Restaurants and canteens that cook stir-fries to order need steady results without a trained cook at every burner. We supply equipment to such kitchens and want a countertop cooking robot with two woks. It heats, stirs, doses liquid seasonings and adds late ingredients by recipe. One person runs both woks from a display at the front.

The cook must be able to take out either wok by hand, full or empty, and put it back without lining anything up. Stirring parts come off for washing without tools. Steam, salt, oil and spills are daily conditions, and a leak must not reach live parts. One stop button must end all heating and all stirring. Seasonings arrive from containers behind the machine through hoses of 4 mm bore. Two people lift the machine into place. We expect to sell 400 a year.

| Target | Value |
|---|---|
| Batch | 2 kg per wok |
| Wok volume to the rim | at least 4.5 litres |
| Late ingredients per wok | 0.3 kg, at least 0.2 litre |
| Seasonings | six per wok, dosed separately |
| Heating | 3 kW per wok, to 250 °C |
| Supply | 220 V single phase, 32 A outlet |
| Stirring | 5 N m, at least 50 rpm |
| Lift at the wok's handle | 55 N |
| Hand bottles on top | four, 76 mm across, 240 mm high; 40 N |
| Width, over everything | 600 mm at most |
| Depth, handles to cord | 900 mm at most |
| Height, with bottles | 850 mm at most |
| Mass, empty | 50 kg at most |
| Overheating | cut off independently below 320 °C |
| Electrical safety | IEC 60335-1 |

---

## What the batch and the cook demand

Lifting a whole 2 kg batch at 80 mm radius takes 2 × 9.81 × 0.08 = 1.6 N m. The 5 N m target therefore covers scraping and sticky sauce; I allow 10 N m for a jam. Heating draws 6,000 / 220 = 27.3 A, which leaves less than 5 A of the outlet for everything else.

The harder demand is a wok that comes out full. Heat, stirring, feeding and temperature sensing must all part when it is pulled, and meet again when it is pushed home.

## Choosing a wok that can leave its drive

| Choice | Taken | Rejected, and why |
|---|---|---|
| Vessel | Trough, with a paddle along its axis, driven from behind | Round pan: at 280 mm across, 4.5 litres needs 118 mm depth. An overhead stirrer must rise that far before the pan can leave, which adds an axis per wok |
| Heat | Induction | Hot plate: 3 kW through 1 mm of air over 0.05 m² needs a plate hundreds of kelvin hotter than the wok, so a sliding wok would need clamping |
| Late ingredients | Tipping scoop inside the wok | Hopper above the lid: it needs a hole in the lid and a door that works in the steam, and must be moved away before the lid comes off |
| Coupling | Sprung socket | Fixed tongue and slot: the cook would have to turn the paddle to match |

The woks stand 250 mm apart in a body 502 mm wide. A tower behind them holds drives, inverters and pumps, stacked to save width. Each wok falls 3° toward the front, which puts its rear end 216 × sin 3° = 11 mm higher and lets liquid drain away from the rear seals.

The trough has an outside radius of 83 mm, walls flared 12° and 213 mm length. Its section is about 275 cm², so it holds 5.9 litres, or about 5.6 after the tilt. It is 1.5 mm 430 stainless, which is magnetic. The lids lie loose, because the screen leaves a hinged lid no room to swing.

## Stirring and tipping

The paddle is one bent frame with a PTFE scraper. The tip runs at 80.65 mm inside an 81.5 mm wall, a gap of 0.85 mm. Corner blades move food from the end walls toward the middle.

| Axis | Needs | Drive gives |
|---|---|---|
| Stirrer | 5 N m, 50 rpm | 6 N m, 10 peak; 3,000 / 50 = 60 rpm |
| Scoop | 0.3 × 9.81 × 0.054 = 0.16 N m, even with all the food at its lip | 3.5 N m, 10 rpm |

At 60 rpm, 6 N m is 38 W from a 60 W motor. Drag comes off that. The paddle's bushes carry 5 / 0.0807 = 62 N, which at a friction of 0.2 and 6 mm radius takes 0.07 N m; I allow 0.3 N m more for lip seal and O-ring. That leaves about 5.6 N m at the paddle, where a 5 N m gearbox would fall short by the drag. The scoop's worm gear locks itself, so it needs no brake; its 100° swing takes 1.7 s. It tips only while the paddle is parked.

All four axes have the same kind of bearing unit: two 6001 bearings and a lip seal in a turned aluminium housing. The smallest pin in the torque path is the 4 mm drive pin. At 10 N m it carries 10 / 0.016 = 625 N at each side of the shaft, or 50 MPa in shear. The motor's 3 × 3 mm key is loaded harder: 10 / 0.0046 = 2,170 N on 13 × 1.2 mm is 139 MPa.

## Holding a wok that slides

The wok rides on two ceramic strips in a moulded cradle. Two pins on its rear wall enter docks 116 mm apart, which take the jam torque as 10 / 0.116 = 86 N each. Sprung balls hold it home. Steel guides over pins on its flanks keep the front from dropping, and a step in them catches a sagging wok 160 mm out.

The handle's steel core is 14 mm thick. Its weakest section is the cross hole for the grip's screw, with (1,886 − 1,072) / 6.54 = 124 mm³. There 55 N × 100 mm = 5.5 N m gives 44 MPa, against some 205 MPa yield for 304. A full wok of about 6 kg, carried free, bends it with 59 N × 150 mm = 8.9 N m, or 72 MPa, however the cook rolls the wok to empty it. A 12 mm core has about 66 mm³ there and would reach 134 MPa. Beside a hot wok that is too much: at 150 °C, 304 yields at some 150 MPa.

## Keeping heat in the wok and water off the mains

The coil lies 9 mm from the wok, behind the cradle's plastic wall; a metal wall would heat in the field. One sprung probe per wok controls the temperature. A second feeds a limiter that opens the contactor at 290 °C.

Cradles and guides, bedded in silicone, form a well that drains forward. A drip tray under the pumps leads leaks by a pipe to the counter, where they are seen. Cables pass through it in sleeves that stand 24 mm above its floor.

The stop button drops the heating contactor and the 24 V motor relay together, while the display stays on. Inverters, supply, filter, fans, motors, pumps, bearings, seals and the touch computer are bought.

## Twelve seasonings without mixing

Each seasoning has its own peristaltic pump and nozzle. One pump with valves would leave the last sauce in the shared line. The nozzles shoot down between the lid's rear edge and the tower, so the lid stays on.

## Making 400 a year

| Pieces | Material | Process and what it asks |
|---|---|---|
| Chassis, panels, trays, guides | 304, 0.8 to 1.5 mm | Laser and brake: straight bends, no forming tools |
| Screen bracket and arm | 304, 2 mm | Laser and brake |
| Trough, rear wall | 430, 1.5 mm | Laser; trough rolled |
| Wok front | 430, 2.5 mm | Pressed in one draw, so its bevel slopes |
| Paddle, scoop | 304 | Laser and brake |
| Shafts, bosses, dock pins | 304; drive shaft and socket 303 | Turned, some milled |
| Housings, docks | 6061-T6 | Turned |
| Bushes, scraper | PTFE | Turned; sawn and milled |
| Cradle | PPS-GF40 | Injection moulded: even walls, rounded corners |
| Handle | Phenolic | Moulded, with a slide for its bore |
| Nozzle arc | PPSU | Milled and drilled |

The mass limit settles the gauges. Chassis and panels come to an estimated 16.7 kg; twice the thickness would take the machine past 50 kg.

## Building it, wiring it, opening it

1. Weld the bulkhead into the base pan; fit feet, fans, supply, inverters and switchgear.
2. Fit docks, the four drives and the sockets, then cradles with their coils, then the guides.
3. Fit the front shell and slide in the woks.
4. Add the drip tray with its pumps, then the tower with screen and nozzles.
5. Fit control boards and looms; close rear panel, top cover and bottle tray.

No cable crosses a moving joint. Looms drop from the boards through the sleeves to the drives. Rear panel and top cover unscrew for service. Two thumb screws release each rear bush with its shaft; then scoop and paddle lift out.

## Check against the brief

| Target | Verdict |
|---|---|
| 2 kg batch | Met on torque: 1.6 of 5.6 N m; cooking to be tested |
| 4.5 litres | Met: about 5.6 |
| Late ingredients | Volume met: over 0.25 litre struck level. Torque met: 0.16 of 3.5 N m. 0.3 kg missed struck level: 0.3 / 0.25 = 1.2 kg per litre is denser than water. It fits only if dense or heaped, to be tested; the scoop must grow, and its room between paddle and lid be worked out |
| Six seasonings per wok | Met: twelve pumps, with unions for 4 mm hose; dose accuracy to be tested |
| 3 kW, 250 °C | Met on rating; heating to be tested. The cradle's wall is 2 mm from the wok, and PPS lasts only to some 220 °C: its temperature has to be worked out |
| 220 V, 32 A | Met at 220 V: about 29 A; missed on mains 10% low |
| 5 N m, 50 rpm | Met on rating: 6 N m at 60 rpm, less some 0.4 N m for seals and bushes, leaves about 5.6 N m at the paddle; the drag is to be tested. Should another maker's gearbox be longer, there are 12 mm between motor and rear panel |
| 55 N at handle | Met in the core: 44 MPa, and 72 MPa with a full wok carried; welds and front plate to be tested |
| Bottles, 40 N | Met: 40 × 476 / 4 = 4,760 N mm on two folded rims, 406 mm³, is 12 of some 205 MPa; 4 × 76 = 304 mm stand in 502 |
| Width 600 mm | Met: 525, over side switch and screws |
| Depth 900 mm | Met: about 700 to the cord gland, 785 with the cord's bend |
| Height 850 mm | Met: 744 |
| 50 kg | To be weighed; estimates run from 36 to 42 kg, up to 21 kg for each of two lifters |
| Cut-off below 320 °C | Set to 290 °C; overshoot to be tested |
| IEC 60335-1 | To be tested |
| Wok out by hand, no lining up | Met by the sprung sockets, which can give way 7 mm where 6.5 are needed; pull force to be tested |
| Washing without tools | Met: thumb screws |
| One stop | Met: contactor and motor relay |
| Both woks from one display | Touch computer drawn at the front, wired to both boards; its recipe program has to be written and tried |
| Leaks kept off live parts | To be tested; drip tray, drain and raised sleeves are there for it. Against steam and oil in the air that the fans blow over the inverters, a filter must be added |
| 400 a year | Processes suit it; not costed |

Three points stay open:

- On mains 10% low the current is 29 × 220 / 198 = 32.2 A, over the outlet's 32. The inverters must then cut their power; whether the buyer can live with that is still to be asked.
- PTFE is good to about 260 °C, so bushes and scraper need checking after a limiter trip at 290 °C. The limiter must be set lower, or both need a material that bears more.
- 430 resists salt less well than 304; woks must be washed, not left to soak in sauce. Salt is there daily, so pitting has to be tested; if it shows, the wok needs a magnetic grade with molybdenum, such as 444.

Two things I do not accept: the scoop is small, and the lids can be knocked off. That bares hot food and a turning paddle, so each lid needs a catch that opens by hand, and a switch that stops its wok's stirrer and scoop while it is off. Where the catch holds, and how the switch senses a hot lid that comes out with its wok, have to be worked out. The model that follows still lacks this, the larger scoop and the air filter; all three hold up its release.

design.py (build123d, millimetres) builds the pieces and their assembly, and ends with product, the parts list, where each made piece names the folder of its shop programs. Its other words: bodies: what moves as one, the first standing still; joins: how the copies of a body hold; joints: a tree, each at 0 in the pose drawn; stops: copies that meet at the end of a range; followers: pushed along until they touch; springs: their two ends; cables: drawn only; order: each copy with the way it comes from, and how far; show: about six seconds of the product at work; carries: the load of its use; yearly: how many are made in a year; spec: the ratings, loads, sizes and flows of such a product; drives: what moves each axis; tools: tool points with their payload. Part 1 of 4:

FILE: design.py
"""Dual-wok induction cooking robot: two pull-out trough woks, each with a stirrer, a feed flap and six sauce pumps."""

from math import asin, atan, atan2, cos, degrees, dist, hypot, radians, sin, sqrt, tan

from build123d import *


# ---- Sheet gauges
LIGHT, SKIN, PAN, WALL = 0.8, 1.0, 1.2, 1.5
CLEAR = {3: 3.4, 4: 4.5, 5: 5.5, 6: 6.6, 8: 9}  # clearance holes by thread
CLINCH = {4: (5.4, 7.9, 2), 6: (8.7, 11, 4)}  # self-clinching nuts by thread: shank, body, height
POST_D, POST_L = 7.1, 8  # self-clinching standoff M4
GROMMET, SMALL_GROMMET = 30, 16  # their holes

# ---- Body
HALF, DEPTH, FLOOR = 251, 468, 38  # half width, depth, underside
FACE = 188  # the tower's front
BACK = DEPTH - LIGHT - SKIN  # inside of the tower's rear returns
CHAMFER_Z, DECK_Y, DECK_Z, DECK_SLOPE = 261, 13, 274, 4
DECK_GAP = 103.5  # from a wok's middle to the deck's edge
DECK_LIP = 4.5  # the outer deck strips turn up at the tower
DECK_SCREW_Z, TOWER_SCREWS = 295, [(s * 16, FACE, 345) for s in (-1, 1)]
SILL, MOUTH_CORNER, MOUTH_CROWN = 282, 309, 331  # of the tower's face, behind the woks
TOWER_Z, BAND_Z, TOP = 441, 486, 545
SEAM = 0.5
RETURN = 22  # inward flanges of tower and band
PAN_RIM, PAN_BACK = 64, 150  # tops of the base pan's flanges
FOOT_X, FOOT_YS, FOOT_TOP, FOOT_TIP, FOOT_SEAT = 229, (22, 444), 39, 31, 10
CORNER_X, CORNER_YS, CORNER_Z = 227, (20, 442), 51.5  # the button screws round the bottom edge
EDGE_X = 238  # screws of rear panel, band and tray
REAR_ZS = (55, 141, 352, 425)  # into pan, pan, drip tray and tower
REAR_FROM = 132  # lower edge of the rear panel
PILLAR_YS, SHORT_PILLAR, PILLAR_L, TRAY_SPACER = (280, 440), 15, 40, 8
COVER_TOP = TOWER_Z + SKIN + SHORT_PILLAR + PILLAR_L + LIGHT
TRAY_Y, TRAY_Z = 252, COVER_TOP + TRAY_SPACER
BUMPERS = [(s * 80, y) for s in (-1, 1) for y in PILLAR_YS]
BOTTLE_D, BOTTLE_Y, BOTTLE_PITCH, BOTTLE_H, SAUCE_H = 74, 365, 76, 162, 136
STOP_AT, SWITCH_AT = (224, FACE, 465), (HALF, 396, 229)

# ---- Screen
HOOD_X, HOOD_Y, HOOD_Z = 154, 148, 420
HOOD_T, BAND_LIP = 2, 28  # they bear a hand on the screen
HOOD_HOLE, HOOD_HOLES, HOOD_HOLE_Z = 7, (124.5, 144), 443
HOOD_SCREWS = [(s * 141, FACE, z) for s in (-1, 1) for z in (431, 477)]
ARM_X, ARM_T, ARM_ZS = 50, 2, (424, 484)
ARM_SCREWS = [(s * 63, HOOD_Y, z) for s in (-1, 1) for z in (434, 474)]
HOOD_CABLE_Z, BAND_CABLE_Z = 455, 465
SCREEN_W, SCREEN_H, SCREEN_T, SCREEN_R, SCREEN_LEAN = 280, 230, 50, 30, 15
SCREEN = Location((0, 37.5, 477), (90 - SCREEN_LEAN, 0, 0))  # middle of the bezel's face
WINDOW_W, WINDOW_H, WINDOW_R, BEZEL_T = 242, 182, 10, 2
BEZEL_SCREWS = [(a * x, b * y) for x, y in ((101, 102), (130, 69)) for a in (-1, 1) for b in (-1, 1)]
VESA = [(a * 37.5, b * 37.5) for a in (-1, 1) for b in (-1, 1)]  # VESA 75
COMPUTER_T = 28

# ---- Wok, in its own frame: x across, y along the stirrer from the front panel, z up from the stirrer
WOK_XS, AXIS_Z, TILT = (-125, 125), 201, 3
BAY = Location((0, 0, AXIS_Z), (TILT, 0, 0))
WOKS = [Pos(x, 0, 0) * BAY for x in WOK_XS]
WOK_R, FLARE, WOK_FROM, WOK_TO = 83, 12, 3, 216  # about 6 litres to the rear rim
PLATE_Y, PLATE_R, PLATE_FLARE = -11, 70, 8  # the flat face inside the bevel
FRONT_T, DISH_INSET = 2.5, 1.1  # the front carries the handle; its bevel's inside from its outside
PLATE_CREASE = [(82.5, 59), (99.5, 100)]
LID_R, LID_TOP, LID_X, LID_FOOT, LID_LAND = 164, 131, 106, 78, 8
LID_BACK = (173, 191)  # rear edge at crown and corners: the sauce falls behind it
LID_ARC = degrees(asin((LID_X - 2 * LIGHT) / hypot(LID_R - 2 * LIGHT, LID_LAND)) - atan(LID_LAND / (LID_R - 2 * LIGHT)))
WOK_RIM = LID_TOP - LID_R + (LID_R - 2 * LIGHT) * cos(radians(LID_ARC)) - LID_LAND * sin(radians(LID_ARC)) + LIGHT - 0.01
BACK_RIM, BACK_CROWN = 94, 110  # the rear wall stands above all that the paddle throws
SUPPORT_SCREW_Z, DOWEL_Z, HANDLE_Z = 22, 48, 61
SUPPORT_W, SUPPORT_T, SUPPORT_HOLE, SEALING_RING = 28, 8, 8.4, (8.2, 12, 1)
FLANGE_D, FLANGE_T, HANDLE_RISE = 38, 3, 25
STEM_D, STEM_L, STEM_SCREW = 14, 135, 27
HANDLE = Location((0, PLATE_Y - FLANGE_T, HANDLE_Z)) * Rot(0, 0, -90) * Rot(0, -HANDLE_RISE, 0)
HANDLE_ROWS = [(-27, 14.5, -13, 13), (-9, 14.5, -12.5, 13), (9, 15, -13.5, 14), (27, 15, -14, 14), (45, 14.5, -11, 14), (63, 14.5, -10, 14.5), (81, 15.5, -10.5, 15),
               (99, 16, -11, 15), (117, 16, -11, 15), (135, 16, -10.5, 14.5), (153, 16, -10, 14), (171, 16, -9.5, 13), (185, 15.5, -9, 12), (193, 13, -7.5, 10),
               (197, 7.5, -4.5, 6)]  # x, half width, bottom, top
HANDLE_EYE, THUMB_X, THUMB_Z, HANDLE_SEAT = 160, 25, 22, 10

# ---- Paddle
JOURNAL, HEX, BUSH_D, BUSH_L, BUSH_RIM, FRONT_RIM = 12, 14, 18, 10, 3, 3
BUSH_BORE = 12.35  # closes by 0.2 at 250 C
PADDLE_FROM, PADDLE_TO, PADDLE_T, PARKED = 3, 212.5, 2.5, 150
KEY_FLAT, KEY_L = 6.2, 5  # one corner of the hexagon is flat at its front end, so that the paddle fits one way
CARRIER, CARRIER_Z, CARRIER_RIB, PADDLE_ARM = (50, 70), -15.5, 9, 75
SCRAPER_T, SCRAPER_TIP, SCRAPER_ENDS, SCRAPER_YS, SCRAPER_X = 5, 78, (9, 201.5), (26, 106, 186), 60  # hot, its ends still clear the flap's lug and crank
SCRAPER_SLOT = (14, 7.4)  # it floats on three standoffs, and grows 2.5 at the outer two when hot
BOSS_Y, BOSS_D, BOSS_SPIGOT, BUSH_PCD = 213, 48, 24, 39
SHAFT_FROM, SHAFT_TO, O_RING_Y, BOSS_RING_Y, DOG_Y = -7, 236, 218, 220, 231
DOG_D, DOG_OFFSET = 5, 1.5  # pin and notch lie off centre, and couple at one angle only
DOG_FLAT, DOG_FLAT_FROM = 4.2, 228  # the pin's drill starts square on it; it lies behind the bush
SOCKET_Y, SOCKET_D, SOCKET_L, SOCKET_MOUTH, SOCKET_WEB, SOCKET_TRAVEL, SOCKET_SLOT, SOCKET_NOTCH = 227, 20, 39, 10, 2, 7, 4.2, DOG_D + 1
DRIVE_NOSE, DRIVE_PIN_Y, PIN_D, PIN_L = 252, 258, 4, 20
SPRING_D, SPRING_WIRE, SPRING_FREE = 10, 0.7, 21
SPRING_L = DRIVE_NOSE - SOCKET_Y - SOCKET_MOUTH - SOCKET_WEB

# ---- Feed flap, which is hinged in the wok and comes out with it
FLAP_AT, FLAP_SWING = (40, 78), 100
FLAP_FROM, FLAP_TO, CHEEK_T, FLAP_LUG = 3, 173, 2, 13
FLAP_Z, FLAP_FLOOR, FLAP_BEND = 9, (-10, 37), 3
FLAP_LIP, FLAP_BACK = (45, 38), (130, 28)  # angle, length
CRANK_Y, CRANK_T, CRANK_R, CRANK_ANGLE, CRANK_EYES, CRANK_FLAT, BAR_D = 207, 4, 30, 30, (18, 15), 4, 8
COLLAR_D, PIVOT_D, PIVOT_L, PIVOT_PLAY = 16, 6, 4, 0.3
STOP_PIN, STOP_REACH = (6, 8), 22
WOK_AXES = [(0, 0), FLAP_AT]

BULKHEAD_Y, BULKHEAD_X = 264, 247
DRY = BULKHEAD_Y + WALL  # the bulkhead's rear face
DOCKS, DOCK_Y, DOCK_D, DOCK_BORE, DOCK_DEEP, DETENT_Y = [(-58, -10), (58, -10)], 222, 28, 10.7, 26, 234
DOCK_PIN_D, DOCK_PIN_TO, DOCK_SHOULDER, DOCK_SPIGOT, DETENT_R, PLUNGER_R = 10, 246, 16, 8, 4.15, 5.4
DETENT_RAMP, DOCK_PILOT = 30, 12  # about 60 N free the wok
WOK_SENSOR_Z, WOK_SENSOR_L = -52, 60
LINER_R, LINER_FLARE, LINER_TOP, LINER_YS, LINER_BEVEL = 96, 9, 19, (0.3, 4.3), 3.5
SEAT_W, SEAT_ANGLE = 10, 50
CRADLE_R, CRADLE_T, CRADLE_TOP, CRADLE_X, CRADLE_RIM_T, CRADLE_FROM = 85, 3.5, 58, 117, 3, 2.5
CRADLE_FILLET = 2  # inside its long corners; their outsides have one wall more
CHANNEL_Z, CHANNEL_XS, GATEWAY_XS = 4, (97.5, 101.2), (95.5, 96)  # room for the guide pins: floor, wall at foot and top, the same in the liner
GUIDE_PIN, GUIDE_PIN_H, GUIDE_PIN_YS = (6, 6), 30, (32, 208)  # h runs up the wok's straight wall
GUIDE_R, GUIDE_FROM, GUIDE_LIP, GUIDE_X, GUIDE_SCREWS = 84.5, 13, 4, 117.7, [(110.5, y) for y in (48, 200)]
GUIDE_EDGE = [(GUIDE_FROM, 41), (25, 34.2), (44, 34.2), (44, 37), (BULKHEAD_Y, 37)]  # y, h: lead-in, hold-down, and the step that stops a sagging wok 160 out
EARS, EAR_T = [(-110, 25), (110, 25)], 4
RIB_YS, RUNNER, RUNNER_FROM, RUNNER_ANGLE = (40, 75, 160, 190), (6, 200, 3), 9, 30
COIL_R, COIL_WIRE, COIL_PITCH, COIL_TURNS, COIL_FROM, COIL_TO, COIL_ANGLE = 92, 5, 6.2, 10, 24, 206, 75
FERRITE, GLUE = (60, 15, 5), 0.1
SHIELD_Z, SHIELD_YS, SHIELD_FROM, SHIELD_TO = -107, (15, 214), 8, 221
PROBE_Y, PROBE_ANGLE, PROBE_D, PROBE_L, PROBE_TRAVEL, CUT_OUT_Y = 115, 56, 12, 6.5, (-0.8, 1.2), 163  # the probes lie over the middle of the side windings

# ---- Bearing unit of stirrers and flaps, along z from the bulkhead's rear face
HOUSING_L, HOUSING_D, HOUSING_RIM, RIM_FROM, SPIGOT = 73, 50, 66, 56, 28
SEAL_Z, BEARING_Z, BEARING_W, BEARING_D, SPACER_L, SENSOR_Z = 13, 26, 8, 28, 10, 65
CLIP_Z = BEARING_Z + 2 * BEARING_W + SPACER_L
FRONT_PCD, REAR_PCD, MOTOR_PCD, PLATE_T, HOUSING_THREAD = 42, 56, 35, 4, 10
TRACK, TRACK_TO = 11.9, 22  # nose and seal track, which the bearings pass without touching
HUB_D, HUB_TO, MOTOR_SHAFT, SENSOR_R, SENSOR_L, INDEX_ANGLE = 18, 72, 8, 10.5, 30, 50
KEY_W, KEY_LONG, KEY_TOP, KEYWAY_TOP = 3, 16, 5.2, 5.4  # DIN 6885 A 3 x 3
NOSE_Z, PIN_Z = DRIVE_NOSE - DRY, DRIVE_PIN_Y - DRY
GEARBOX_L, MOTOR_L = 46, 66
WORM_SCREWS = [(x, y) for x in (-35, 13) for y in (-15, 15)]

DRIP_Z, DRIP_RIM, DRIP_FRONT, DRIP_SCREWS = 332, 368, 339, [(x, 246) for x in (-230, 0, 230)]
DRIP_X, DRAIN_AT, DRAIN_D, SLEEVE_D, SLEEVE_L = 247.5, (237, 418), 12, 30, 25
RACK_Y, RACK_XS, RACK_TOP = 368, (-103, 91), 474
PUMP_PITCH, PUMP_ZS, PORT_X, PORT_Y, PORT_Z, PUMP_EAR, PUMP_MOTOR = 30, (398, 450), 6, 12, -34, 24, (32, 52)
PUMPS = [((j - 2.5) * PUMP_PITCH - PORT_X, PUMP_ZS[j % 2]) for j in range(6)]
TUBE_Z, BARB_DEPTH = 346, 11.3
ARC_TOP, ARC_R, ARC_DEPTH, ARC_RIBS, ARC_STEP, RIB_R, OUTLET_Y = 361, 182, 17, 11, 3.8, 6.3, 12.5
NOZZLE_R = ARC_R - 7
NOZZLES = [(NOZZLE_R * sin(radians(a)), ARC_TOP - ARC_R + NOZZLE_R * cos(radians(a))) for a in [(2 * j - 5) * ARC_STEP for j in range(6)]]

# ---- Electrics
BOARD_W, BOARD_D, BOARD_T, BOARD_Y, BOARD_POST = 176, 84, 1.6, 258, 40
BOARD_Z = DRIP_Z + SKIN + BOARD_POST
BOARD_HOLES = [(a * 82, b * 36) for a in (-1, 0, 1) for b in (-1, 1)]
PLUGS = {"power": (-75, -18), "stirrer": (-77, 4), "bus in": (-64, -34), "index": (-46, -34), "encoder": (-22, -34),
         "wok": (14, -34), "inverter": (30, -34), "bus out": (48, -34), "flap": (68, -34), **{f"pump {j + 1}": (23 * (j - 2.5), 34) for j in range(6)}}
LOOM_AT = (-103.5, 293)
SUPPLY, SUPPLY_Y, SUPPLY_SCREWS = (225, 124, 41), 118, [(a * 25, b * 75) for a in (-1, 1) for b in (-1, 1)]
SUPPLY_SIDES, COVER_YS, COVER_AIR = [(s * SUPPLY[1] / 2, y, 12.5) for s in (-1, 1) for y in (-75, 75)], (-114, 124), 9
INVERTER, INVERTER_XS, INVERTER_Y, INVERTER_SCREWS = (130, 146, 70), (-160, 160), 366, [(a * 55, b * 58) for a in (-1, 1) for b in (-1, 1)]
FAN, FAN_T, FAN_Z, FAN_SCREWS = 80, 25, 85, [(a * 35.75, b * 35.75) for a in (-1, 1) for b in (-1, 1)]
FILTER, FILTER_Y, FILTER_SCREWS, GLAND_Z = (70, 70, 50), 392, [(0, -25), (0, 25)], 66
EARTH_X, EARTH_Y, BOND_Z = 70, 436, 400
RAIL_Z, RAIL_L, RAIL_SCREW_X, FUSE_X, CONTACTOR_X, RELAY_X, TERMINAL_X, LIMITER_X = -62, 210, 96, -60, -5, 32, 63, 96
WAY_X, WAY_Z, AIR_WAY, AIR_WAY_Z = 107, -138, (64, 54), -130  # grommets and air ways in the bulkhead
PAN_Z = FLOOR + PAN

X, Y, Z = Vector(1, 0, 0), Vector(0, 1, 0), Vector(0, 0, 1)


# ---- Features that many pieces share
def at(point, way, x=None):
    """A place whose z points that way."""
    return Plane(point, x_dir=x or (Y if abs(Vector(way).X) > 0.9 else X), z_dir=way).location


def ring(d, count, start=0):
    return [(d / 2 * cos(radians(start + 360 * k / count)), d / 2 * sin(radians(start + 360 * k / count))) for k in range(count)]


def polar(r, angle):
    return r * cos(radians(angle)), r * sin(radians(angle))


def across(y):
    """The upright plane at y, as seen from the front."""
    return Plane.XZ.offset(-y)


def seen(plane, *points):
    return [tuple(plane.to_local_coords(Vector(p)))[:2] for p in points]


def holes(d, way, points, length=5):
    with Locations(*[at(p, way) for p in points]):
        Cylinder(d / 2, length, mode=Mode.SUBTRACT)


def wall(plane, t, *corners, mode=Mode.ADD):
    with BuildSketch(plane) as outline:
        Polygon(*corners, align=None)
    extrude(outline.sketch, amount=t, dir=plane.z_dir, mode=mode)


def box(x0, x1, y0, y1):
    return (x0, y0), (x1, y0), (x1, y1), (x0, y1)


def fold(plane, a, b, angle, t, r=None):
    """Bends the sheet to the left of its edge a-b, toward the plane's z if positive, and gives the plane beyond the bend."""
    edge = plane.location * Location((*a, 0), (0, 0, degrees(atan2(b[1] - a[1], b[0] - a[0]))))
    centre = t + (r or t) if angle > 0 else -(r or t)
    line = edge * Pos(0, 0, centre)
    with BuildSketch(Plane(edge * Rot(90, 0, 0))) as section:
        Rectangle(dist(a, b), t, align=Align.MIN)
    revolve(section.sketch, Axis(line.position, line.x_axis.direction * (1 if angle > 0 else -1)), abs(angle))
    return Plane(line * Rot(angle, 0, 0) * Pos(0, 0, -centre))


def flange(plane, a, b, angle, t, length, r=None, mitres=(0, 0)):
    leg, wide = fold(plane, a, b, angle, t, r), dist(a, b)
    wall(leg, t, (0, 0), (wide, 0), (wide - mitres[1] * length, length), (mitres[0] * length, length))
    return leg


def turned(*profile, mode=Mode.ADD):
    """Revolves (diameter, z) corners about z."""
    with BuildSketch(Plane.XZ) as section:
        Polygon(*[(d / 2, z) for d, z in profile], align=None)
    revolve(section.sketch, Axis.Z, mode=mode)


def rod(d, z0, z1, mode=Mode.ADD):
    with Locations((0, 0, (z0 + z1) / 2)):
        Cylinder(d / 2, abs(z1 - z0), mode=mode)


def block(x0, x1, y0, y1, z0, z1, mode=Mode.ADD):
    with Locations(((x0 + x1) / 2, (y0 + y1) / 2, (z0 + z1) / 2)):
        Box(x1 - x0, y1 - y0, z1 - z0, mode=mode)


def hexagon(flats, z0, z1, mode=Mode.ADD):
    with BuildSketch(Plane.XY.offset(z0)) as outline:
        RegularPolygon(flats / 2, 6, major_radius=False)
    extrude(outline.sketch, amount=z1 - z0, mode=mode)


def tapped(d, depth, places, drill=None):
    """Blind holes that run down from each place, with the drill's run-out and point under the thread."""
    core, deep = drill or {4: 3.3, 5: 4.2}[d], depth + 3
    with BuildPart(mode=Mode.PRIVATE) as hole:
        turned((0, 0), (d, 0), (d, -depth), (core, -depth), (core, -deep), (0, -deep - 0.3 * core))
    with Locations(*places):
        add(hole.part, mode=Mode.SUBTRACT)


def half_width(r, flare, z):
    return r / cos(radians(flare)) + z * tan(radians(flare))


def u_outline(plane, r, flare, top):
    """A round bottom with flared sides."""
    (x, z), rim = polar(r, -flare), half_width(r, flare, top)
    with BuildSketch(plane) as outline:
        with BuildLine():
            ThreePointArc((-x, z), (0, -r), (x, z))
            Polyline((x, z), (rim, top), (-rim, top), (-x, z))
        make_face()
    return outline.sketch


def both_sides(*corners):
    return *corners, *[(-x, z) for x, z in corners[::-1]]


def on_wall(r, h, y):
    """In a wok's frame: the point h up the right wall of a trough of radius r."""
    return Vector(polar(r, -FLARE)[0], y, polar(r, -FLARE)[1]) + Vector(sin(radians(FLARE)), 0, cos(radians(FLARE))) * h


def deck_z(y):
    return DECK_Z + (y - DECK_Y) * tan(radians(DECK_SLOPE))


def upright(y, z):
    """In a wok's frame: the point at height z of the upright plane at y."""
    return (y + z * sin(radians(TILT))) / cos(radians(TILT)), z


# ---- Chassis and shells
FEET = [(s * FOOT_X, y) for s in (-1, 1) for y in FOOT_YS]
CORNERS = [((s * CORNER_X, 0, CORNER_Z), -Y) for s in (-1, 1)] + [((s * HALF, y, CORNER_Z), X * s) for y in CORNER_YS for s in (-1, 1)]
PILLARS = [(s * EDGE_X, y) for s in (-1, 1) for y in PILLAR_YS]
UNDER_SCREWS = ([(x, SUPPLY_Y + y) for x, y in SUPPLY_SCREWS] + [(c + x, INVERTER_Y + y) for c in INVERTER_XS for x, y in INVERTER_SCREWS]
                + [(x, FILTER_Y + y) for x, y in FILTER_SCREWS])
FAN_HOLES = [(c + x, BACK, FAN_Z + z) for c in INVERTER_XS for x, z in FAN_SCREWS]
DRIVE_AXES = [(c + x, z) for x, z in WOK_AXES for c in WOK_XS]
CABLE_WAYS = [(x, WAY_Z) for x in (0, -WAY_X, WAY_X)]
POSTS = [(c + x, BOARD_Y + y) for c in WOK_XS for x, y in BOARD_HOLES]
UNIONS = [(c + x - PORT_X, BACK, TUBE_Z) for c in WOK_XS for x, _ in PUMPS]
BARBS = [(c + x, FACE, z) for c in WOK_XS for x, z in NOZZLES]
SLEEVES = [(c + LOOM_AT[0], LOOM_AT[1], DRIP_Z) for c in WOK_XS]


def make_base_pan():
    x, y0, y1, floor = HALF - SKIN - 2 * PAN, SKIN + 2 * PAN, BACK - 2 * PAN, Plane.XY.offset(FLOOR)
    low = PAN_RIM - FLOOR - 2 * PAN
    with BuildPart() as pan:
        wall(floor, PAN, *box(-x, x, y0, y1))
        flange(floor, (x, y0), (-x, y0), 90, PAN, low)
        flange(floor, (x, y1), (x, y0), 90, PAN, low)
        flange(floor, (-x, y0), (-x, y1), 90, PAN, low)
        flange(floor, (-x, y1), (x, y1), 90, PAN, PAN_BACK - FLOOR - 2 * PAN)
        holes(CLINCH[6][0], Z, [(*p, FLOOR) for p in FEET])
        for point, way in CORNERS:
            holes(CLINCH[6][0], way, [point], 6)
        holes(CLEAR[4], Z, [(*p, FLOOR) for p in UNDER_SCREWS])
        holes(5, Z, [(s * EARTH_X, EARTH_Y, FLOOR) for s in (-1, 1)])
        holes(CLINCH[4][0], Y, [(s * EDGE_X, BACK, z) for s in (-1, 1) for z in REAR_ZS[:2]])
        holes(CLEAR[5], Y, FAN_HOLES)
        holes(25.3, Y, [(0, BACK, GLAND_Z)])  # M25 gland
        holes(DRAIN_D + 3, Z, [(*DRAIN_AT, FLOOR)])
        with BuildSketch(floor):  # air outlets under the coils
            with Locations(*[(c * 1.15, 75) for c in WOK_XS]):
                with GridLocations(14, 0, 10, 1):
                    SlotOverall(80, 8, rotation=90)
        extrude(amount=PAN, mode=Mode.SUBTRACT)
        with BuildSketch(across(BACK)):  # fan guards
            for k in range(-4, 5):
                with Locations(*[(c, FAN_Z + 8 * k) for c in INVERTER_XS]):
                    SlotOverall(2 * sqrt(38**2 - (8 * k) ** 2), 5.5)
        extrude(amount=PAN, mode=Mode.SUBTRACT)
    return pan.part


def make_bulkhead():
    face, x, tilt = across(DRY), BULKHEAD_X - 2 * WALL, radians(TILT)
    low, high = [(z - AXIS_Z - (BULKHEAD_Y - WALL) * sin(tilt)) / cos(tilt) for z in (PAN_Z + 2 * WALL, DRIP_Z - 2 * WALL)]
    with BuildPart() as bulkhead:
        wall(face, WALL, *box(-x, x, low, high))
        flange(face, (x, low), (-x, low), 90 + TILT, WALL, 20)  # foot, spot welded to the pan
        flange(face, (-x, high), (x, high), 90 - TILT, WALL, 22)  # carries the drip tray
        flange(face, (x, high), (x, low), -90, WALL, 12)
        flange(face, (-x, low), (-x, high), -90, WALL, 12)
        holes(SPIGOT + 0.2, Y, [(u, DRY, w) for u, w in DRIVE_AXES])
        holes(CLEAR[4], Y, [(u + a, DRY, w + b) for u, w in DRIVE_AXES for a, b in ring(FRONT_PCD, 4, 45)])
        holes(DOCK_PILOT + 0.2, Y, [(c + u, DRY, w) for c in WOK_XS for u, w in DOCKS])
        holes(12.3, Y, [(c, DRY, WOK_SENSOR_Z) for c in WOK_XS])
        holes(CLINCH[4][0], Y, [(c + u, DRY, w) for c in WOK_XS for u, w in EARS] + [(s * RAIL_SCREW_X, DRY, RAIL_Z) for s in (-1, 1)])
        holes(GROMMET, Y, [(u, DRY, w) for u, w in CABLE_WAYS])
        holes(CLINCH[4][0], BAY.inverse().z_axis.direction, [(BAY.inverse() * Pos(*p, DRIP_Z)).position for p in DRIP_SCREWS])
        with BuildSketch(face):  # air from the inverters to the coils
            with Locations(*[(x, AIR_WAY_Z) for x in INVERTER_XS]):
                RectangleRounded(*AIR_WAY, 6)
        extrude(amount=WALL, mode=Mode.SUBTRACT)
    return bulkhead.part


DEFLECTOR_Z = AIR_WAY_Z - AIR_WAY[1] / 2 - 1


def make_air_deflector():  # lifts the air in between shield and coil
    tab, x = across(BULKHEAD_Y), AIR_WAY[0] / 2 + 2
    with BuildPart() as deflector:
        wall(tab, SKIN, *box(-x, x, DEFLECTOR_Z - 12, DEFLECTOR_Z))
        flange(tab, (-x, DEFLECTOR_Z), (x, DEFLECTOR_Z), 35, SKIN, 60)
    return deflector.part


def make_front_shell():
    face, x, end, c = across(SKIN), HALF - 2 * SKIN, FACE - 0.2, WOK_XS[1]
    step, gap = AXIS_Z + LINER_TOP + 0.4, half_width(WOK_R + 3, FLARE, CHAMFER_Z - AXIS_Z)
    with BuildPart() as shell:
        wall(face, SKIN, *box(0, x, FLOOR, CHAMFER_Z))
        extrude(u_outline(Plane(face.location * Pos(c, AXIS_Z)), LINER_R + 0.2, LINER_FLARE, step - AXIS_Z), amount=SKIN, dir=-Y, mode=Mode.SUBTRACT)
        throat = half_width(WOK_R + 3, FLARE, step - AXIS_Z)
        wall(face, SKIN, (c - throat, step), (c + throat, step), (c + gap, CHAMFER_Z), (c - gap, CHAMFER_Z), mode=Mode.SUBTRACT)
        side = fold(face, (x, CHAMFER_Z), (x, FLOOR), -90, SKIN)
        top = seen(side, *[(HALF, y, deck_z(y) - 2 * SKIN) for y in (DECK_Y + 0.4, end - 2 * SKIN)])
        wall(side, SKIN, *seen(side, (HALF, 2 * SKIN, CHAMFER_Z)), *top, *seen(side, (HALF, end, deck_z(end) - 2 * SKIN), (HALF, end, FLOOR), (HALF, 2 * SKIN, FLOOR)))
        long, strip = dist(*top), x - c - DECK_GAP
        deck = flange(side, *top, -90, SKIN, strip)  # outer deck strip
        flange(deck, (long, strip - 4), (long, SKIN), 90 - DECK_SLOPE, SKIN, DECK_LIP - SKIN)
        bevel, wide = fold(face, (c + gap, CHAMFER_Z), (x, CHAMFER_Z), -45, SKIN), x - c - gap
        wall(bevel, SKIN, (0, 0), (wide, 0), (wide, 1.5), (wide + 2 * SKIN, 3.5), (wide + 2 * SKIN, 16.5), (DECK_GAP - gap, 16.5))
        bevel, strip = fold(face, (0, CHAMFER_Z), (c - gap, CHAMFER_Z), -45, SKIN), c - DECK_GAP
        wall(bevel, SKIN, (0, 0), (c - gap, 0), (strip, 15.5), (0, 15.5))
        deck = fold(bevel, (0, 15.5), (strip, 15.5), DECK_SLOPE - 45, SKIN)  # middle deck strip
        long = (FACE - 2 * SKIN - (deck.origin + deck.z_dir * 2 * SKIN).Y) / deck.y_dir.Y
        wall(deck, SKIN, *box(0, strip, 0, long))
        flange(deck, (0, long), (strip - 4, long), 90 - DECK_SLOPE, SKIN, 14)  # upstand against the tower
        holes(CLEAR[6], Y, [(CORNER_X, 0, CORNER_Z)])
        holes(CLEAR[6], X, [(HALF, CORNER_YS[0], CORNER_Z)])
        mirror(about=Plane.YZ)
        holes(CLEAR[4], Y, [(0, FACE, DECK_SCREW_Z)])
    return shell.part


def make_cradle_seat():  # inside the front shell, under the liner
    r = LINER_R + 0.2
    with BuildPart() as seat:
        flange(Plane.XY.offset(-r - SKIN), (0, SEAT_W), (0, 0), SEAT_ANGLE, SKIN, 5, r)
        mirror(about=Plane.YZ)
    return seat.part


def make_tower_shell():
    face, x, top, end = across(FACE + SKIN), HALF - 2 * SKIN, TOWER_Z - 2 * SKIN, BACK - SKIN
    leg, foot, c, mouth = HALF - 8, PAN_RIM + 2, WOK_XS[1], LID_X + 1
    with BuildPart() as shell:
        wall(face, SKIN, (0, SILL), (leg, SILL), (leg, foot), (x, foot), (x, top), (0, top))
        with BuildSketch(face):  # the wok's rear end passes under the face
            with BuildLine():
                Polyline((c - mouth, MOUTH_CORNER), (c - mouth, SILL), (c + mouth, SILL), (c + mouth, MOUTH_CORNER))
                ThreePointArc((c - mouth, MOUTH_CORNER), (c, MOUTH_CROWN), (c + mouth, MOUTH_CORNER))
            make_face()
        extrude(amount=SKIN, dir=-Y, mode=Mode.SUBTRACT)
        side = fold(face, (x, top), (x, foot), -90, SKIN)
        y = FACE + 2 * SKIN
        wall(side, SKIN, *seen(side, *[(HALF, *p) for p in ((y, top), (end, top), (end, FLOOR), (FACE, FLOOR), (FACE, foot - 1.2), (y, foot - 1.2))]))
        flange(face, (0, top), (x - 0.3, top), -90, SKIN, RETURN - 8, mitres=(0, 1))
        flange(side, *seen(side, (HALF, y + 0.3, top), (HALF, end, top)), -90, SKIN, RETURN - 2, mitres=(1, 0))
        flange(side, *seen(side, (HALF, end, top), (HALF, end, FLOOR)), -90, SKIN, RETURN - 2)
        holes(CLEAR[6], X, [(HALF, CORNER_YS[1], CORNER_Z)])
        holes(CLEAR[4], Y, [(EDGE_X, BACK, z) for z in REAR_ZS[:3]] + [HOOD_SCREWS[2], TOWER_SCREWS[1]])
        holes(CLINCH[4][0], Y, [(EDGE_X, BACK, REAR_ZS[3])])
        holes(CLINCH[4][0], Z, [(EDGE_X, y, TOWER_Z) for y in PILLAR_YS])
        holes(CLEAR[5], Y, BARBS[6:])
        mirror(about=Plane.YZ)
        holes(2.6, Y, [(0, FACE, DECK_SCREW_Z)])  # for a tapping screw
        holes(22.2, X, [SWITCH_AT])
        holes(5, Y, [(-EDGE_X, BACK, BOND_Z)])  # earth stud
    return shell.part


def make_upper_band():
    face, x, y, end = across(FACE + SKIN), HALF - 2 * SKIN, FACE + 2 * SKIN, BACK + SKIN
    low, top = TOWER_Z + 2 * SKIN, BAND_Z - 2 * SKIN
    with BuildPart() as band:
        wall(face, SKIN, *box(0, x, low, top))
        side = fold(face, (x, top), (x, low), -90, SKIN)
        wall(side, SKIN, *seen(side, *[(HALF, *p) for p in box(y, end, low, BAND_Z)]))
        flange(face, (0, top), (x - 0.3, top), -90, SKIN, BAND_LIP)
        flange(face, (x - 0.3, low), (0, low), -90, SKIN, RETURN - 8, mitres=(1, 0))
        flange(side, *seen(side, (HALF, end, low), (HALF, y + 0.3, low)), -90, SKIN, RETURN - 2, mitres=(0, 1))
        holes(CLEAR[4], Z, [(EDGE_X, y, TOWER_Z) for y in PILLAR_YS])
        holes(CLEAR[4], Y, [HOOD_SCREWS[3]])
        mirror(about=Plane.YZ)
        holes(22.2, Y, [STOP_AT])
        holes(SMALL_GROMMET, Y, [(0, FACE, BAND_CABLE_Z)])
    return band.part


def make_top_cover():
    top, k = Plane.XY.offset(COVER_TOP - LIGHT), 2 * LIGHT
    corners = box(k - HALF, HALF - k, FACE + k, DEPTH - k)
    with BuildPart() as cover:
        wall(top, LIGHT, *corners)
        for n in range(4):
            flange(top, corners[n], corners[n - 1], -90, LIGHT, COVER_TOP - k - BAND_Z - SEAM)
        holes(CLEAR[4], Z, [(*p, COVER_TOP) for p in PILLARS])
    return cover.part


def make_rear_panel():
    face = across(DEPTH)
    with BuildPart() as panel:
        with BuildSketch(face):
            with Locations((0, (REAR_FROM + BAND_Z) / 2)):
                RectangleRounded(2 * HALF, BAND_Z - REAR_FROM, 1.5)
            with Locations(*[(s * EDGE_X, z) for s in (-1, 1) for z in REAR_ZS[1:]]):
                Circle(CLEAR[4] / 2, mode=Mode.SUBTRACT)
            with Locations(*[(c - 2 * PORT_X, TUBE_Z) for c in WOK_XS]):  # round the sauce inlets
                SlotOverall(5 * PUMP_PITCH + 22, 22, mode=Mode.SUBTRACT)
            with Locations(*[(c, z) for c in WOK_XS for z in (250, 430)]):  # vents
                with GridLocations(0, 15, 1, 5):
                    SlotOverall(140, 7, mode=Mode.SUBTRACT)
        extrude(amount=LIGHT)
    return panel.part


def make_bottle_tray():
    floor, k, x = Plane.XY.offset(TRAY_Z), 2 * LIGHT, HALF - LIGHT
    with BuildPart() as tray:
        wall(floor, LIGHT, *box(-x, x, TRAY_Y + k, DEPTH - k))
        flange(floor, (x, TRAY_Y + k), (-x, TRAY_Y + k), 90, LIGHT, TOP - TRAY_Z - k)
        flange(floor, (-x, DEPTH - k), (x, DEPTH - k), 90, LIGHT, TOP - TRAY_Z - k)
        holes(CLEAR[4], Z, [(*p, TRAY_Z) for p in PILLARS])
    return tray.part


def make_tray_end():
    with BuildPart() as end:
        with BuildSketch():
            RectangleRounded(DEPTH - TRAY_Y, TOP - COVER_TOP - 1.2, 1, align=(Align.MIN, Align.MAX))
        extrude(amount=LIGHT)
    return end.part


def make_drip_tray():  # ends, sleeves and drain are welded in tight; its screws stand over the woks' well
    floor, k, (tab, _, z) = Plane.XY.offset(DRIP_Z), 2 * SKIN, TOWER_SCREWS[1]
    y0, y1 = FACE + SKIN + k, BACK - k
    with BuildPart() as tray:
        wall(floor, SKIN, *box(-DRIP_X, DRIP_X, y0, y1))
        front = flange(floor, (DRIP_X, y0), (-DRIP_X, y0), 90, SKIN, DRIP_FRONT - DRIP_Z - k)  # the hose barbs pass over it
        wall(front, SKIN, *seen(front, *[(u, FACE, w) for u, w in box(-tab - 10, tab + 10, DRIP_FRONT, z + 8)]))
        flange(floor, (-DRIP_X, y1), (DRIP_X, y1), 90, SKIN, DRIP_RIM - DRIP_Z - k)
        holes(CLEAR[4], Z, [(*p, DRIP_Z) for p in DRIP_SCREWS])
        holes(3, Z, [(*p, DRIP_Z) for p in POSTS])  # clinch studs
        holes(SLEEVE_D + 0.1, Z, SLEEVES)
        holes(DRAIN_D + 0.1, Z, [(*DRAIN_AT, DRIP_Z)])
        holes(8.3, Y, UNIONS)
        holes(CLINCH[4][0], Y, [(s * EDGE_X, BACK, REAR_ZS[2]) for s in (-1, 1)] + TOWER_SCREWS)
    return tray.part


def make_drip_tray_end():
    with BuildPart() as end:
        with BuildSketch():
            RectangleRounded(BACK - FACE - SKIN, DRIP_FRONT - DRIP_Z + 5, 2 * SKIN, align=Align.MIN)
        extrude(amount=SKIN)
    return end.part


def make_cable_sleeve():  # its rim stands high above anything spilt
    return make_sleeve(SLEEVE_D - 2 * SKIN, SLEEVE_D, SLEEVE_L)


DRAIN_L = DRIP_Z + SKIN - FLOOR + 4


def make_drain_pipe():  # leads a leak past the electrics onto the counter, where it is seen
    return make_sleeve(DRAIN_D - 2 * SKIN, DRAIN_D, DRAIN_L)


def make_supply_cover():  # against drips; open at both ends for air
    x, high = SUPPLY[1] / 2 - LIGHT, SUPPLY[2] + COVER_AIR
    roof, (y0, y1) = Plane.XY.offset(high), COVER_YS
    with BuildPart() as cover:
        wall(roof, LIGHT, *box(0, x, y0, y1))
        flange(roof, (x, y1), (x, y0), -90, LIGHT, high - 5)
        holes(CLEAR[4], X, SUPPLY_SIDES[2:])
        mirror(about=Plane.YZ)
    return cover.part


def make_pump_rack():
    face, low, (x0, x1) = across(RACK_Y + WALL), DRIP_Z + SKIN + 2 * WALL, RACK_XS
    with BuildPart() as rack:
        wall(face, WALL, *box(x0, x1 + 8, low, RACK_TOP))
        flange(face, (x1 + 8, low), (x0, low), 90, WALL, 16)  # foot, spot welded to the tray
        holes(PUMP_MOTOR[0] + 1, Y, [(x, RACK_Y, z) for x, z in PUMPS])
        holes(CLEAR[3], Y, [(x + a, RACK_Y, z + b) for x, z in PUMPS for a, b in ring(2 * PUMP_EAR, 2, 45)])
        holes(10, Y, [(x + PORT_X, RACK_Y, TUBE_Z + 1) for x, _ in PUMPS])
    return rack.part


def make_nozzle_arc():
    """Built lying on its back, with the middle of its curve at the origin."""
    end = (ARC_RIBS - 1) / 2 * ARC_STEP
    with BuildPart() as arc:
        with BuildSketch() as outline:
            with BuildLine():
                CenterArc((0, 0), ARC_R, 88 - end, 2 * end + 4)
                CenterArc((0, 0), NOZZLE_R - 1, 88 - end, 2 * end + 4)
                for a in (88 - end, 92 + end):
                    Line(polar(ARC_R, a), polar(NOZZLE_R - 1, a))
            make_face()
            with PolarLocations(NOZZLE_R - 1, ARC_RIBS, 90 - end, 2 * end, endpoint=True):
                Circle(RIB_R - 0.3)
            cusps = outline.vertices().filter_by(lambda v: hypot(v.X, v.Y) < NOZZLE_R - 2 and abs(v.X) < NOZZLES[-1][0])
            fillet(cusps, 1.6)
            fillet(outline.vertices().filter_by(lambda v: hypot(v.X, v.Y) > ARC_R - 0.1), 3)
        extrude(amount=ARC_DEPTH)
        ports = [(x, z - ARC_TOP + ARC_R) for x, z in NOZZLES]
        tapped(5, BARB_DEPTH, [at((*p, 0), -Z) for p in ports])  # for the hose barbs
        holes(2.5, Y, [(x, y - 6, OUTLET_Y) for x, y in ports], 12)
    return arc.part


# ---- Screen
def make_screen_bracket():
    face, x, low = across(HOOD_Y + HOOD_T), HOOD_X - 2 * HOOD_T, HOOD_Z + 2 * HOOD_T
    deep = FACE - HOOD_Y - 4 * HOOD_T
    with BuildPart() as bracket:
        wall(face, HOOD_T, *box(0, x, low, BAND_Z))
        side = flange(face, (x, BAND_Z), (x, low), -90, HOOD_T, deep)
        flange(side, (0, deep), (BAND_Z - low, deep), -90, HOOD_T, 18)
        flange(face, (x, low), (0, low), -90, HOOD_T, deep + 2 * HOOD_T - SEAM)
        holes(HOOD_HOLE, Y, [(x, HOOD_Y, HOOD_HOLE_Z) for x in HOOD_HOLES])
        holes(CLEAR[4], Y, ARM_SCREWS[2:])
        holes(CLINCH[4][0], Y, HOOD_SCREWS[2:])
        mirror(about=Plane.YZ)
        holes(SMALL_GROMMET, Y, [(0, HOOD_Y, HOOD_CABLE_Z)])
    return bracket.part


def make_bracket_cap():
    top, k = Plane.XY.offset(COVER_TOP - SKIN), 2 * SKIN
    corners = box(k - HOOD_X, HOOD_X - k, HOOD_Y + k, FACE - SEAM)
    with BuildPart() as cap:
        wall(top, SKIN, *corners)
        for n in range(3):
            flange(top, corners[n], corners[n - 1], -90, SKIN, COVER_TOP - k - BAND_Z)
    return cap.part


def make_screen_arm():
    back, x, half = Plane(SCREEN * Pos(0, 0, -SCREEN_T - ARM_T)), ARM_X - 2 * ARM_T, 46
    with BuildPart() as arm:
        wall(back, ARM_T, *box(0, x, -half, half))
        cheek = fold(back, (x, half), (x, -half), -90, ARM_T)
        root = seen(cheek, *[(ARM_X, HOOD_Y - 2 * ARM_T, z) for z in ARM_ZS])
        wall(cheek, ARM_T, (0, 0), (2 * half, 0), *root)
        flange(cheek, *root[::-1], 90, ARM_T, 20)
        holes(CLEAR[4], back.z_dir, [back.from_local_coords(p) for p in VESA[2:]])
        holes(CLINCH[4][0], Y, ARM_SCREWS[2:])
        mirror(about=Plane.YZ)
        holes(SMALL_GROMMET + 10, back.z_dir, [back.origin])
    return arm.part


def make_screen_rim():
    high = SCREEN_T - BEZEL_T - SKIN
    wide, tall = SCREEN_W - 2 * SCREEN_R, SCREEN_H - 2 * SCREEN_R
    leg = Plane((0.1, -SCREEN_H / 2, -SCREEN_T + SKIN), x_dir=Z, z_dir=Y)  # the seam is underneath, in the middle
    with BuildPart() as rim:
        lengths = [wide / 2 - 0.1, tall, wide, tall, wide / 2 - 0.1]
        wall(leg, SKIN, *box(0, high, 0, lengths[0]))
        for last, length in zip(lengths, lengths[1:]):
            leg = flange(leg, (0, last), (high, last), 90, SKIN, length, SCREEN_R - SKIN)
    return rim.part


def make_screen_back():
    with BuildPart() as back:
        with BuildSketch(Plane.XY.offset(-SCREEN_T)):
            RectangleRounded(SCREEN_W, SCREEN_H, SCREEN_R)
            with Locations(*BEZEL_SCREWS):
                Circle(POST_D / 2, mode=Mode.SUBTRACT)
            with Locations(*VESA):
                Circle(CLEAR[4] / 2, mode=Mode.SUBTRACT)
            Circle(SMALL_GROMMET / 2, mode=Mode.SUBTRACT)
        extrude(amount=SKIN)
    return back.part


def make_screen_bezel():
    with BuildPart() as bezel:
        with BuildSketch(Plane.XY.offset(-BEZEL_T)):
            RectangleRounded(SCREEN_W, SCREEN_H, SCREEN_R)
            RectangleRounded(WINDOW_W, WINDOW_H, WINDOW_R, mode=Mode.SUBTRACT)
            with Locations(*BEZEL_SCREWS):
                Circle(CLEAR[4] / 2, mode=Mode.SUBTRACT)
        extrude(amount=BEZEL_T)
    return bezel.part


# ---- Wok
def make_trough():
    long, side = WOK_TO - WOK_FROM, (WOK_RIM + WOK_R * sin(radians(FLARE))) / cos(radians(FLARE))
    ear = LID_BACK[1] + 0.5 - WOK_FROM
    with BuildPart() as trough:
        bottom = Plane((0, WOK_FROM, -WOK_R))
        leg = fold(bottom, (0, long), (0, 0), 90 - FLARE, WALL, WOK_R - WALL)
        wall(leg, WALL, (0, 0), (long, 0), (long, side), (long - ear, side), (long - ear, side + 2.5), (0, side + 2.5))  # the step keeps the lid from sliding back
        mirror(about=Plane.YZ)
    return trough.part


def dish(inset, y0, y1, top=170):
    """The body that the wok's front is pressed over, from its brim at y0 to its flat face at y1."""
    with BuildPart(mode=Mode.PRIVATE) as form:
        r, knee = WOK_R - 0.9 - inset, PLATE_CREASE[1][1]
        for y, start, middle, end in ((y0, polar(r, -FLARE), None, (half_width(r, FLARE, knee), knee)),
                                      (y1, polar(PLATE_R - inset, -PLATE_FLARE), *[(x - inset, z) for x, z in PLATE_CREASE])):
            with BuildSketch(across(y)):
                with BuildLine():
                    ThreePointArc((-start[0], start[1]), (0, -hypot(*start)), start)
                    for s in (-1, 1):
                        a, b = (s * start[0], start[1]), (s * end[0], end[1])
                        ThreePointArc(a, (s * middle[0], middle[1]), b) if middle else Line(a, b)
                    Polyline(end, (end[0], top), (-end[0], top), (-end[0], end[1]))
                make_face()
        loft(ruled=True)
    return form.part


def front_outline():
    with BuildSketch(across(WOK_FROM)) as outline:
        add(u_outline(Plane.XY, WOK_R, FLARE, LID_FOOT))
        with Locations((0, LID_FOOT)):
            Rectangle(2 * LID_X, LID_R, align=(Align.CENTER, Align.MIN))
        with Locations((0, LID_TOP - LID_R)):
            Circle(LID_R, mode=Mode.INTERSECT)
    return outline.sketch


def make_wok_front():
    deep = WOK_FROM - PLATE_Y
    with BuildPart() as front:
        extrude(front_outline(), amount=FRONT_T, dir=-Y)
        add(dish(0, WOK_FROM - FRONT_T, PLATE_Y))
        add(dish(DISH_INSET, WOK_FROM, PLATE_Y + FRONT_T), mode=Mode.SUBTRACT)
        extrude(front_outline(), amount=deep + 1, dir=-Y, mode=Mode.INTERSECT)
        holes(SUPPORT_HOLE, Y, [(0, PLATE_Y, SUPPORT_SCREW_Z)], 3 * FRONT_T)
        holes(PIN_D + 0.1, Y, [(0, PLATE_Y, DOWEL_Z)], 3 * FRONT_T)  # the dowel is welded in tight
    return front.part


def make_wok_back():
    (x, z), rim = polar(WOK_R, -FLARE), half_width(WOK_R, FLARE, BACK_RIM)
    with BuildPart() as back:
        with BuildSketch(across(WOK_TO + WALL)):
            with BuildLine():
                ThreePointArc((-x, z), (0, -WOK_R), (x, z))
                ThreePointArc((-rim, BACK_RIM), (0, BACK_CROWN), (rim, BACK_RIM))
                for s in (-1, 1):
                    Line((s * x, z), (s * rim, BACK_RIM))
            make_face()
        extrude(amount=WALL, dir=-Y)
        holes(BOSS_SPIGOT + 0.1, Y, [(u, WOK_TO, w) for u, w in WOK_AXES])
        holes(DOCK_SPIGOT + 0.1, Y, [(u, WOK_TO, w) for u, w in DOCKS])
    return back.part


def make_lid():
    y0 = PLATE_Y + FRONT_T + 0.3
    long, crown = LID_BACK[1] - y0, Plane((0, y0, LID_TOP - LIGHT))
    with BuildPart() as lid:
        land = flange(crown, (0, long), (0, 0), -LID_ARC, LIGHT, LID_LAND, LID_R - LIGHT)
        skirt = fold(land, (0, LID_LAND), (long, LID_LAND), LID_ARC - 90, LIGHT)
        wall(skirt, LIGHT, *box(0, long, 0, skirt.origin.Z - LID_FOOT))
        ear = long - (WOK_FROM + 0.2 - y0)
        wall(land.offset(-20), 25, (long, -4), (long, 30), (ear, 30), (ear, 4), mode=Mode.SUBTRACT)  # follows the front's bevel
        mirror(about=Plane.YZ)
        with BuildSketch(Plane.XY.offset(LID_FOOT)):
            with BuildLine():
                ThreePointArc((2 - LID_X, LID_BACK[1]), (0, LID_BACK[0]), (LID_X - 2, LID_BACK[1]))
                Line((2 - LID_X, LID_BACK[1]), (LID_X - 2, LID_BACK[1]))
            make_face()
        extrude(amount=LID_TOP, dir=Z, mode=Mode.SUBTRACT)
    return lid.part

def make_handle_flange():
    with BuildPart() as flange_:
        with BuildSketch():
            Circle(FLANGE_D / 2)
            with Locations((0, DOWEL_Z - HANDLE_Z)):
                Circle(PIN_D / 2 + 0.1, mode=Mode.SUBTRACT)
        extrude(amount=FLANGE_T)
    return flange_.part


HANDLE_ROOT = Plane((0, 0, 0), z_dir=(cos(radians(HANDLE_RISE)), 0, -sin(radians(HANDLE_RISE))))  # the flange's face, in the handle's frame


def make_handle_stem():
    with BuildPart() as stem:
        with BuildSketch(Plane.YZ.offset(-STEM_D)):
            Circle(STEM_D / 2)
        extrude(amount=STEM_L + STEM_D)
        split(bisect_by=HANDLE_ROOT)
        holes(5, Z, [(STEM_SCREW, 0, 0)], STEM_D + 2)
    return stem.part


def handle_body():
    """The grip's outside; both halves lean in from the parting at z = 0."""
    sections = []
    for x, wide, low, high in HANDLE_ROWS:
        halves = [Edge.make_bezier((x, wide, 0), (x, 0.97 * wide, 0.8 * z), (x, 0.75 * wide, 1.07 * z), (x, 0, 1.05 * z), (x, -0.75 * wide, 1.07 * z),
                                   (x, -0.97 * wide, 0.8 * z), (x, -wide, 0)) for z in (high * 1.03, low * 1.03)]
        sections.append(Face(Wire(halves)))
    with BuildPart(mode=Mode.PRIVATE) as grip:
        loft(sections)
        with BuildSketch(Plane.XY.offset(STEM_D / 2 + 1)):  # thumb rest
            with Locations((THUMB_X, 0)):
                RectangleRounded(20, 14, 4)
        extrude(amount=THUMB_Z - STEM_D / 2 - 1, taper=5)
        fillet(grip.edges().group_by(Axis.Z)[-1], 2)
        split(bisect_by=HANDLE_ROOT)
    return grip.part


def handle_core():
    """The bore for the stem, with room for its weld at the mouth."""
    with BuildPart(mode=Mode.PRIVATE) as core:
        with BuildSketch():
            Polygon((-20, 0), (-20, 14), (7, STEM_D / 2 + 0.2), (STEM_L + 1, STEM_D / 2 + 0.1), (STEM_L + 1, 0), align=None)
        revolve(axis=Axis.X)
    return core.part


def handle_pins():
    """The hanging eye and the screw's recess."""
    with BuildPart(mode=Mode.PRIVATE) as pins:
        with BuildSketch(Plane.XY.offset(-20)):
            with Locations((HANDLE_EYE, 0)):
                SlotOverall(32, 12)
        extrude(amount=40, taper=3)
        with Locations((STEM_SCREW, 0, -HANDLE_SEAT)):
            Cone(5.6, 5.2, 11, align=(Align.CENTER, Align.CENTER, Align.MAX))
            Cylinder(CLEAR[5] / 2, HANDLE_SEAT - STEM_D / 2 + 1, align=(Align.CENTER, Align.CENTER, Align.MIN))
    return pins.part


def make_handle():
    with BuildPart() as handle:
        add(handle_body())
        add(handle_core(), mode=Mode.SUBTRACT)
        add(handle_pins(), mode=Mode.SUBTRACT)
    return handle.part


def make_bush_support():
    with BuildPart() as support:
        with BuildSketch():
            SlotCenterPoint((0, DOWEL_Z / 2), (0, 0), SUPPORT_W)
            for z, d in ((0, BUSH_D), (SUPPORT_SCREW_Z, 8), (DOWEL_Z, PIN_D + 0.1)):
                with Locations((0, z)):
                    Circle(d / 2, mode=Mode.SUBTRACT)
        extrude(amount=SUPPORT_T)
    return support.part


def bush_profiles(d, length, rim_d, rim):
    """Outside and bore, from the nose to the flange."""
    return ([(d - 1, length), (d, length - 1), (d, 0), (rim_d, 0), (rim_d, -rim)],
            [(BUSH_BORE + 1.3, length), (BUSH_BORE, length - 1.2), (BUSH_BORE, 0.8 - rim), (BUSH_BORE + 0.9, -rim)])


FRONT_BUSH, REAR_BUSH = bush_profiles(BUSH_D + 0.08, SUPPORT_T - 0.5, BOSS_SPIGOT, FRONT_RIM), bush_profiles(BUSH_D - 0.1, BUSH_L, BOSS_D, BUSH_RIM)
BUSH_SCREWS = ring(BUSH_PCD, 2, 90)


def make_front_bush():  # shut in between support and paddle
    with BuildPart() as bush:
        turned(*FRONT_BUSH[0], *FRONT_BUSH[1][::-1])
    return bush.part


def make_rear_bush():  # sealed inside and out by O-rings; two thumb screws free it, and it draws out with its shaft
    with BuildPart() as bush:
        turned(*REAR_BUSH[0], *REAR_BUSH[1][::-1])
        holes(CLEAR[5], Z, [(*p, 0) for p in BUSH_SCREWS], 3 * BUSH_RIM)  # with room to grow
    return bush.part


BOSS_NOSE, BOSS_SEAT = WOK_TO - BOSS_Y, WOK_TO + WALL - BOSS_Y  # the bush stands proud, so that the paddle touches no metal
BOSS_OUT = [(BOSS_SPIGOT, BOSS_NOSE), (BOSS_SPIGOT, BOSS_SEAT), (BOSS_D, BOSS_SEAT), (BOSS_D, BUSH_L - 0.5), (BOSS_D - 1, BUSH_L)]
BOSS_IN = [(BUSH_D, BOSS_NOSE), (BUSH_D, BUSH_L - 0.5), (BUSH_D + 1, BUSH_L)]
BOSS_GROOVE = (21.1, BOSS_RING_Y - BOSS_Y - 1.3, BOSS_RING_Y - BOSS_Y + 1.3)  # squeezes a 2 mm cord by 20%


def make_wok_boss():
    with BuildPart() as boss:
        turned(*BOSS_OUT, *BOSS_IN[::-1])
        rod(*BOSS_GROOVE, Mode.SUBTRACT)
        holes(4, Z, [(*p, BUSH_L) for p in BUSH_SCREWS], 2 * BUSH_L)
    return boss.part


NECK_ROUND = 2.5
DOCK_HEAD = [(6, DOCK_PIN_TO), (DOCK_PIN_D, DOCK_PIN_TO - 5)]
DOCK_FOOT = [(DOCK_SHOULDER, DOCK_Y), (DOCK_SHOULDER, WOK_TO + WALL), (DOCK_SPIGOT, WOK_TO + WALL), (DOCK_SPIGOT, WOK_TO)]


def make_dock_pin():  # the ball lies behind its head, and its neck lets the wok tilt
    foot = Vector(DETENT_R + NECK_ROUND, DETENT_Y) - Vector(polar(NECK_ROUND, -DETENT_RAMP))
    edge = foot.Y + (DOCK_PIN_D / 2 - foot.X) / tan(radians(DETENT_RAMP))
    with BuildPart() as pin:
        with BuildSketch(Plane.XZ):
            with BuildLine():
                Polyline((DETENT_R + NECK_ROUND, DOCK_Y), *[(d / 2, z) for d, z in (*DOCK_FOOT, (0, WOK_TO), (0, DOCK_PIN_TO), *DOCK_HEAD, (DOCK_PIN_D, edge))], foot)
                TangentArc((DETENT_R, DETENT_Y), foot, tangent=(0, 1))
                Line((DETENT_R, DETENT_Y), (DETENT_R, DOCK_Y + NECK_ROUND))
                TangentArc((DETENT_R, DOCK_Y + NECK_ROUND), (DETENT_R + NECK_ROUND, DOCK_Y), tangent=(0, -1))
            make_face()
        revolve(axis=Axis.Z)
    return pin.part


DOCK_END = DRY - 0.2
DOCK_OUT = [(DOCK_D - 2, DOCK_Y), (DOCK_D, DOCK_Y + 1), (DOCK_D, BULKHEAD_Y), (DOCK_PILOT, BULKHEAD_Y), (DOCK_PILOT, DOCK_END - 0.3), (DOCK_PILOT - 0.6, DOCK_END)]
DOCK_IN = [(DOCK_BORE + 2.8, DOCK_Y), (DOCK_BORE, DOCK_Y + 1.4), (DOCK_BORE, DOCK_Y + DOCK_DEEP), (8, DOCK_Y + DOCK_DEEP), (8, DOCK_END)]


def make_dock():
    with BuildPart() as dock:
        turned(*DOCK_OUT, *DOCK_IN[::-1])
        holes(8, Y, [(0, DOCK_D / 2, DETENT_Y)], DOCK_D)
    return dock.part


# ---- Paddle
PADDLE_JOURNAL = JOURNAL - 0.04
O_RING_GROOVE = (9.15, 2.6)  # squeezes a 2 mm cord by 20%


def rear_journal(side):
    """The end that paddle shaft and flap shaft share, with its O-ring groove and its dog pin's hole, which starts on a flat on that side."""
    d, (root, wide) = PADDLE_JOURNAL, O_RING_GROOVE
    turned((0, PADDLE_TO), (d, PADDLE_TO), (d, O_RING_Y - wide / 2), (root, O_RING_Y - wide / 2), (root, O_RING_Y + wide / 2), (d, O_RING_Y + wide / 2),
           (d, SHAFT_TO - 1), (d - 2, SHAFT_TO), (0, SHAFT_TO))
    block(*sorted((side * DOG_FLAT, side * JOURNAL)), -JOURNAL, JOURNAL, DOG_FLAT_FROM, SHAFT_TO, Mode.SUBTRACT)
    holes(DOG_D, X, [(0, DOG_OFFSET, DOG_Y)], 2 * HEX)


def make_paddle_shaft():
    d = PADDLE_JOURNAL
    with BuildPart() as shaft:
        hexagon(HEX, PADDLE_FROM, PADDLE_TO)
        block(KEY_FLAT, HEX, -HEX, HEX, 0, PADDLE_FROM + KEY_L, Mode.SUBTRACT)
        turned((0, SHAFT_FROM), (d - 2, SHAFT_FROM), (d, SHAFT_FROM + 1), (d, PADDLE_FROM), (0, PADDLE_FROM))
        rear_journal(1)
    return shaft.part


def make_paddle():
    carrier, t = Plane.XY.offset(CARRIER_Z), PADDLE_T
    (x0, x1), y0, y1, half = CARRIER, PADDLE_FROM + 2 * t, PADDLE_TO - 2 * t, -CARRIER_Z - 2 * t
    with BuildPart() as paddle:
        wall(carrier, t, *box(x0, x1, y0, y1))
        for y, a, b in ((PADDLE_FROM, (x1, y0), (x0, y0)), (PADDLE_TO, (x0, y1), (x1, y1))):
            arm = fold(carrier, a, b, 90, t)
            wall(arm, t, *seen(arm, *[(x, y, z) for x, z in box(2 - PADDLE_ARM, PADDLE_ARM, -half, half)]))
            with BuildSketch(arm):
                with Locations(*seen(arm, (0, y, 0))):
                    Circle(HEX)
            extrude(amount=t)
            with BuildSketch(across(y).rotated((0, PARKED, 0))):
                RegularPolygon(HEX / 2 + 0.1, 6, major_radius=False)
                if y == PADDLE_FROM:
                    with Locations((-KEY_FLAT - 0.2, 0)):
                        Rectangle(HEX, HEX, align=(Align.MAX, Align.CENTER), mode=Mode.SUBTRACT)
            extrude(amount=t, both=True, mode=Mode.SUBTRACT)
            flange(arm, *sorted(seen(arm, (2 - PADDLE_ARM, y, -half), (32 - PADDLE_ARM, y, -half)), reverse=True), 45, t, 16)  # the corner blade trails, and throws food to the middle
        flange(carrier, (x0, y0 + t), (x0, y1 - t), 90, t, CARRIER_RIB)  # it bears the drive's peak torque
        holes(POST_D, Z, [(SCRAPER_X, y, CARRIER_Z) for y in SCRAPER_YS], 6)
    return paddle.part


SCRAPER = [(CARRIER[0], CARRIER_Z), (CARRIER[0], CARRIER_Z - SCRAPER_T), (SCRAPER_TIP, CARRIER_Z - SCRAPER_T), (SCRAPER_TIP, CARRIER_Z - SCRAPER_T + 0.8), (SCRAPER_TIP - 5, CARRIER_Z)]


def make_scraper():
    with BuildPart() as scraper:
        wall(across(SCRAPER_ENDS[1]), SCRAPER_ENDS[1] - SCRAPER_ENDS[0], *SCRAPER)
        holes(SCRAPER_SLOT[1], Z, [(SCRAPER_X, SCRAPER_YS[1], CARRIER_Z)], 3 * SCRAPER_T)
        with BuildSketch(Plane.XY.offset(CARRIER_Z)):
            with Locations(*[(SCRAPER_X, y) for y in SCRAPER_YS[::2]]):
                SlotOverall(*SCRAPER_SLOT, rotation=90)
        extrude(amount=-SCRAPER_T, mode=Mode.SUBTRACT)
    return scraper.part


SOCKET_SLOTS = (DRIVE_PIN_Y - SOCKET_Y - SOCKET_TRAVEL, DRIVE_PIN_Y - SOCKET_Y - 0.1)  # centres of the slots' ends
SOCKET_FORK, SOCKET_BORES = DOG_Y - SOCKET_Y + DOG_D / 2 + 0.5, (JOURNAL + 1.2, TRACK + 0.1)
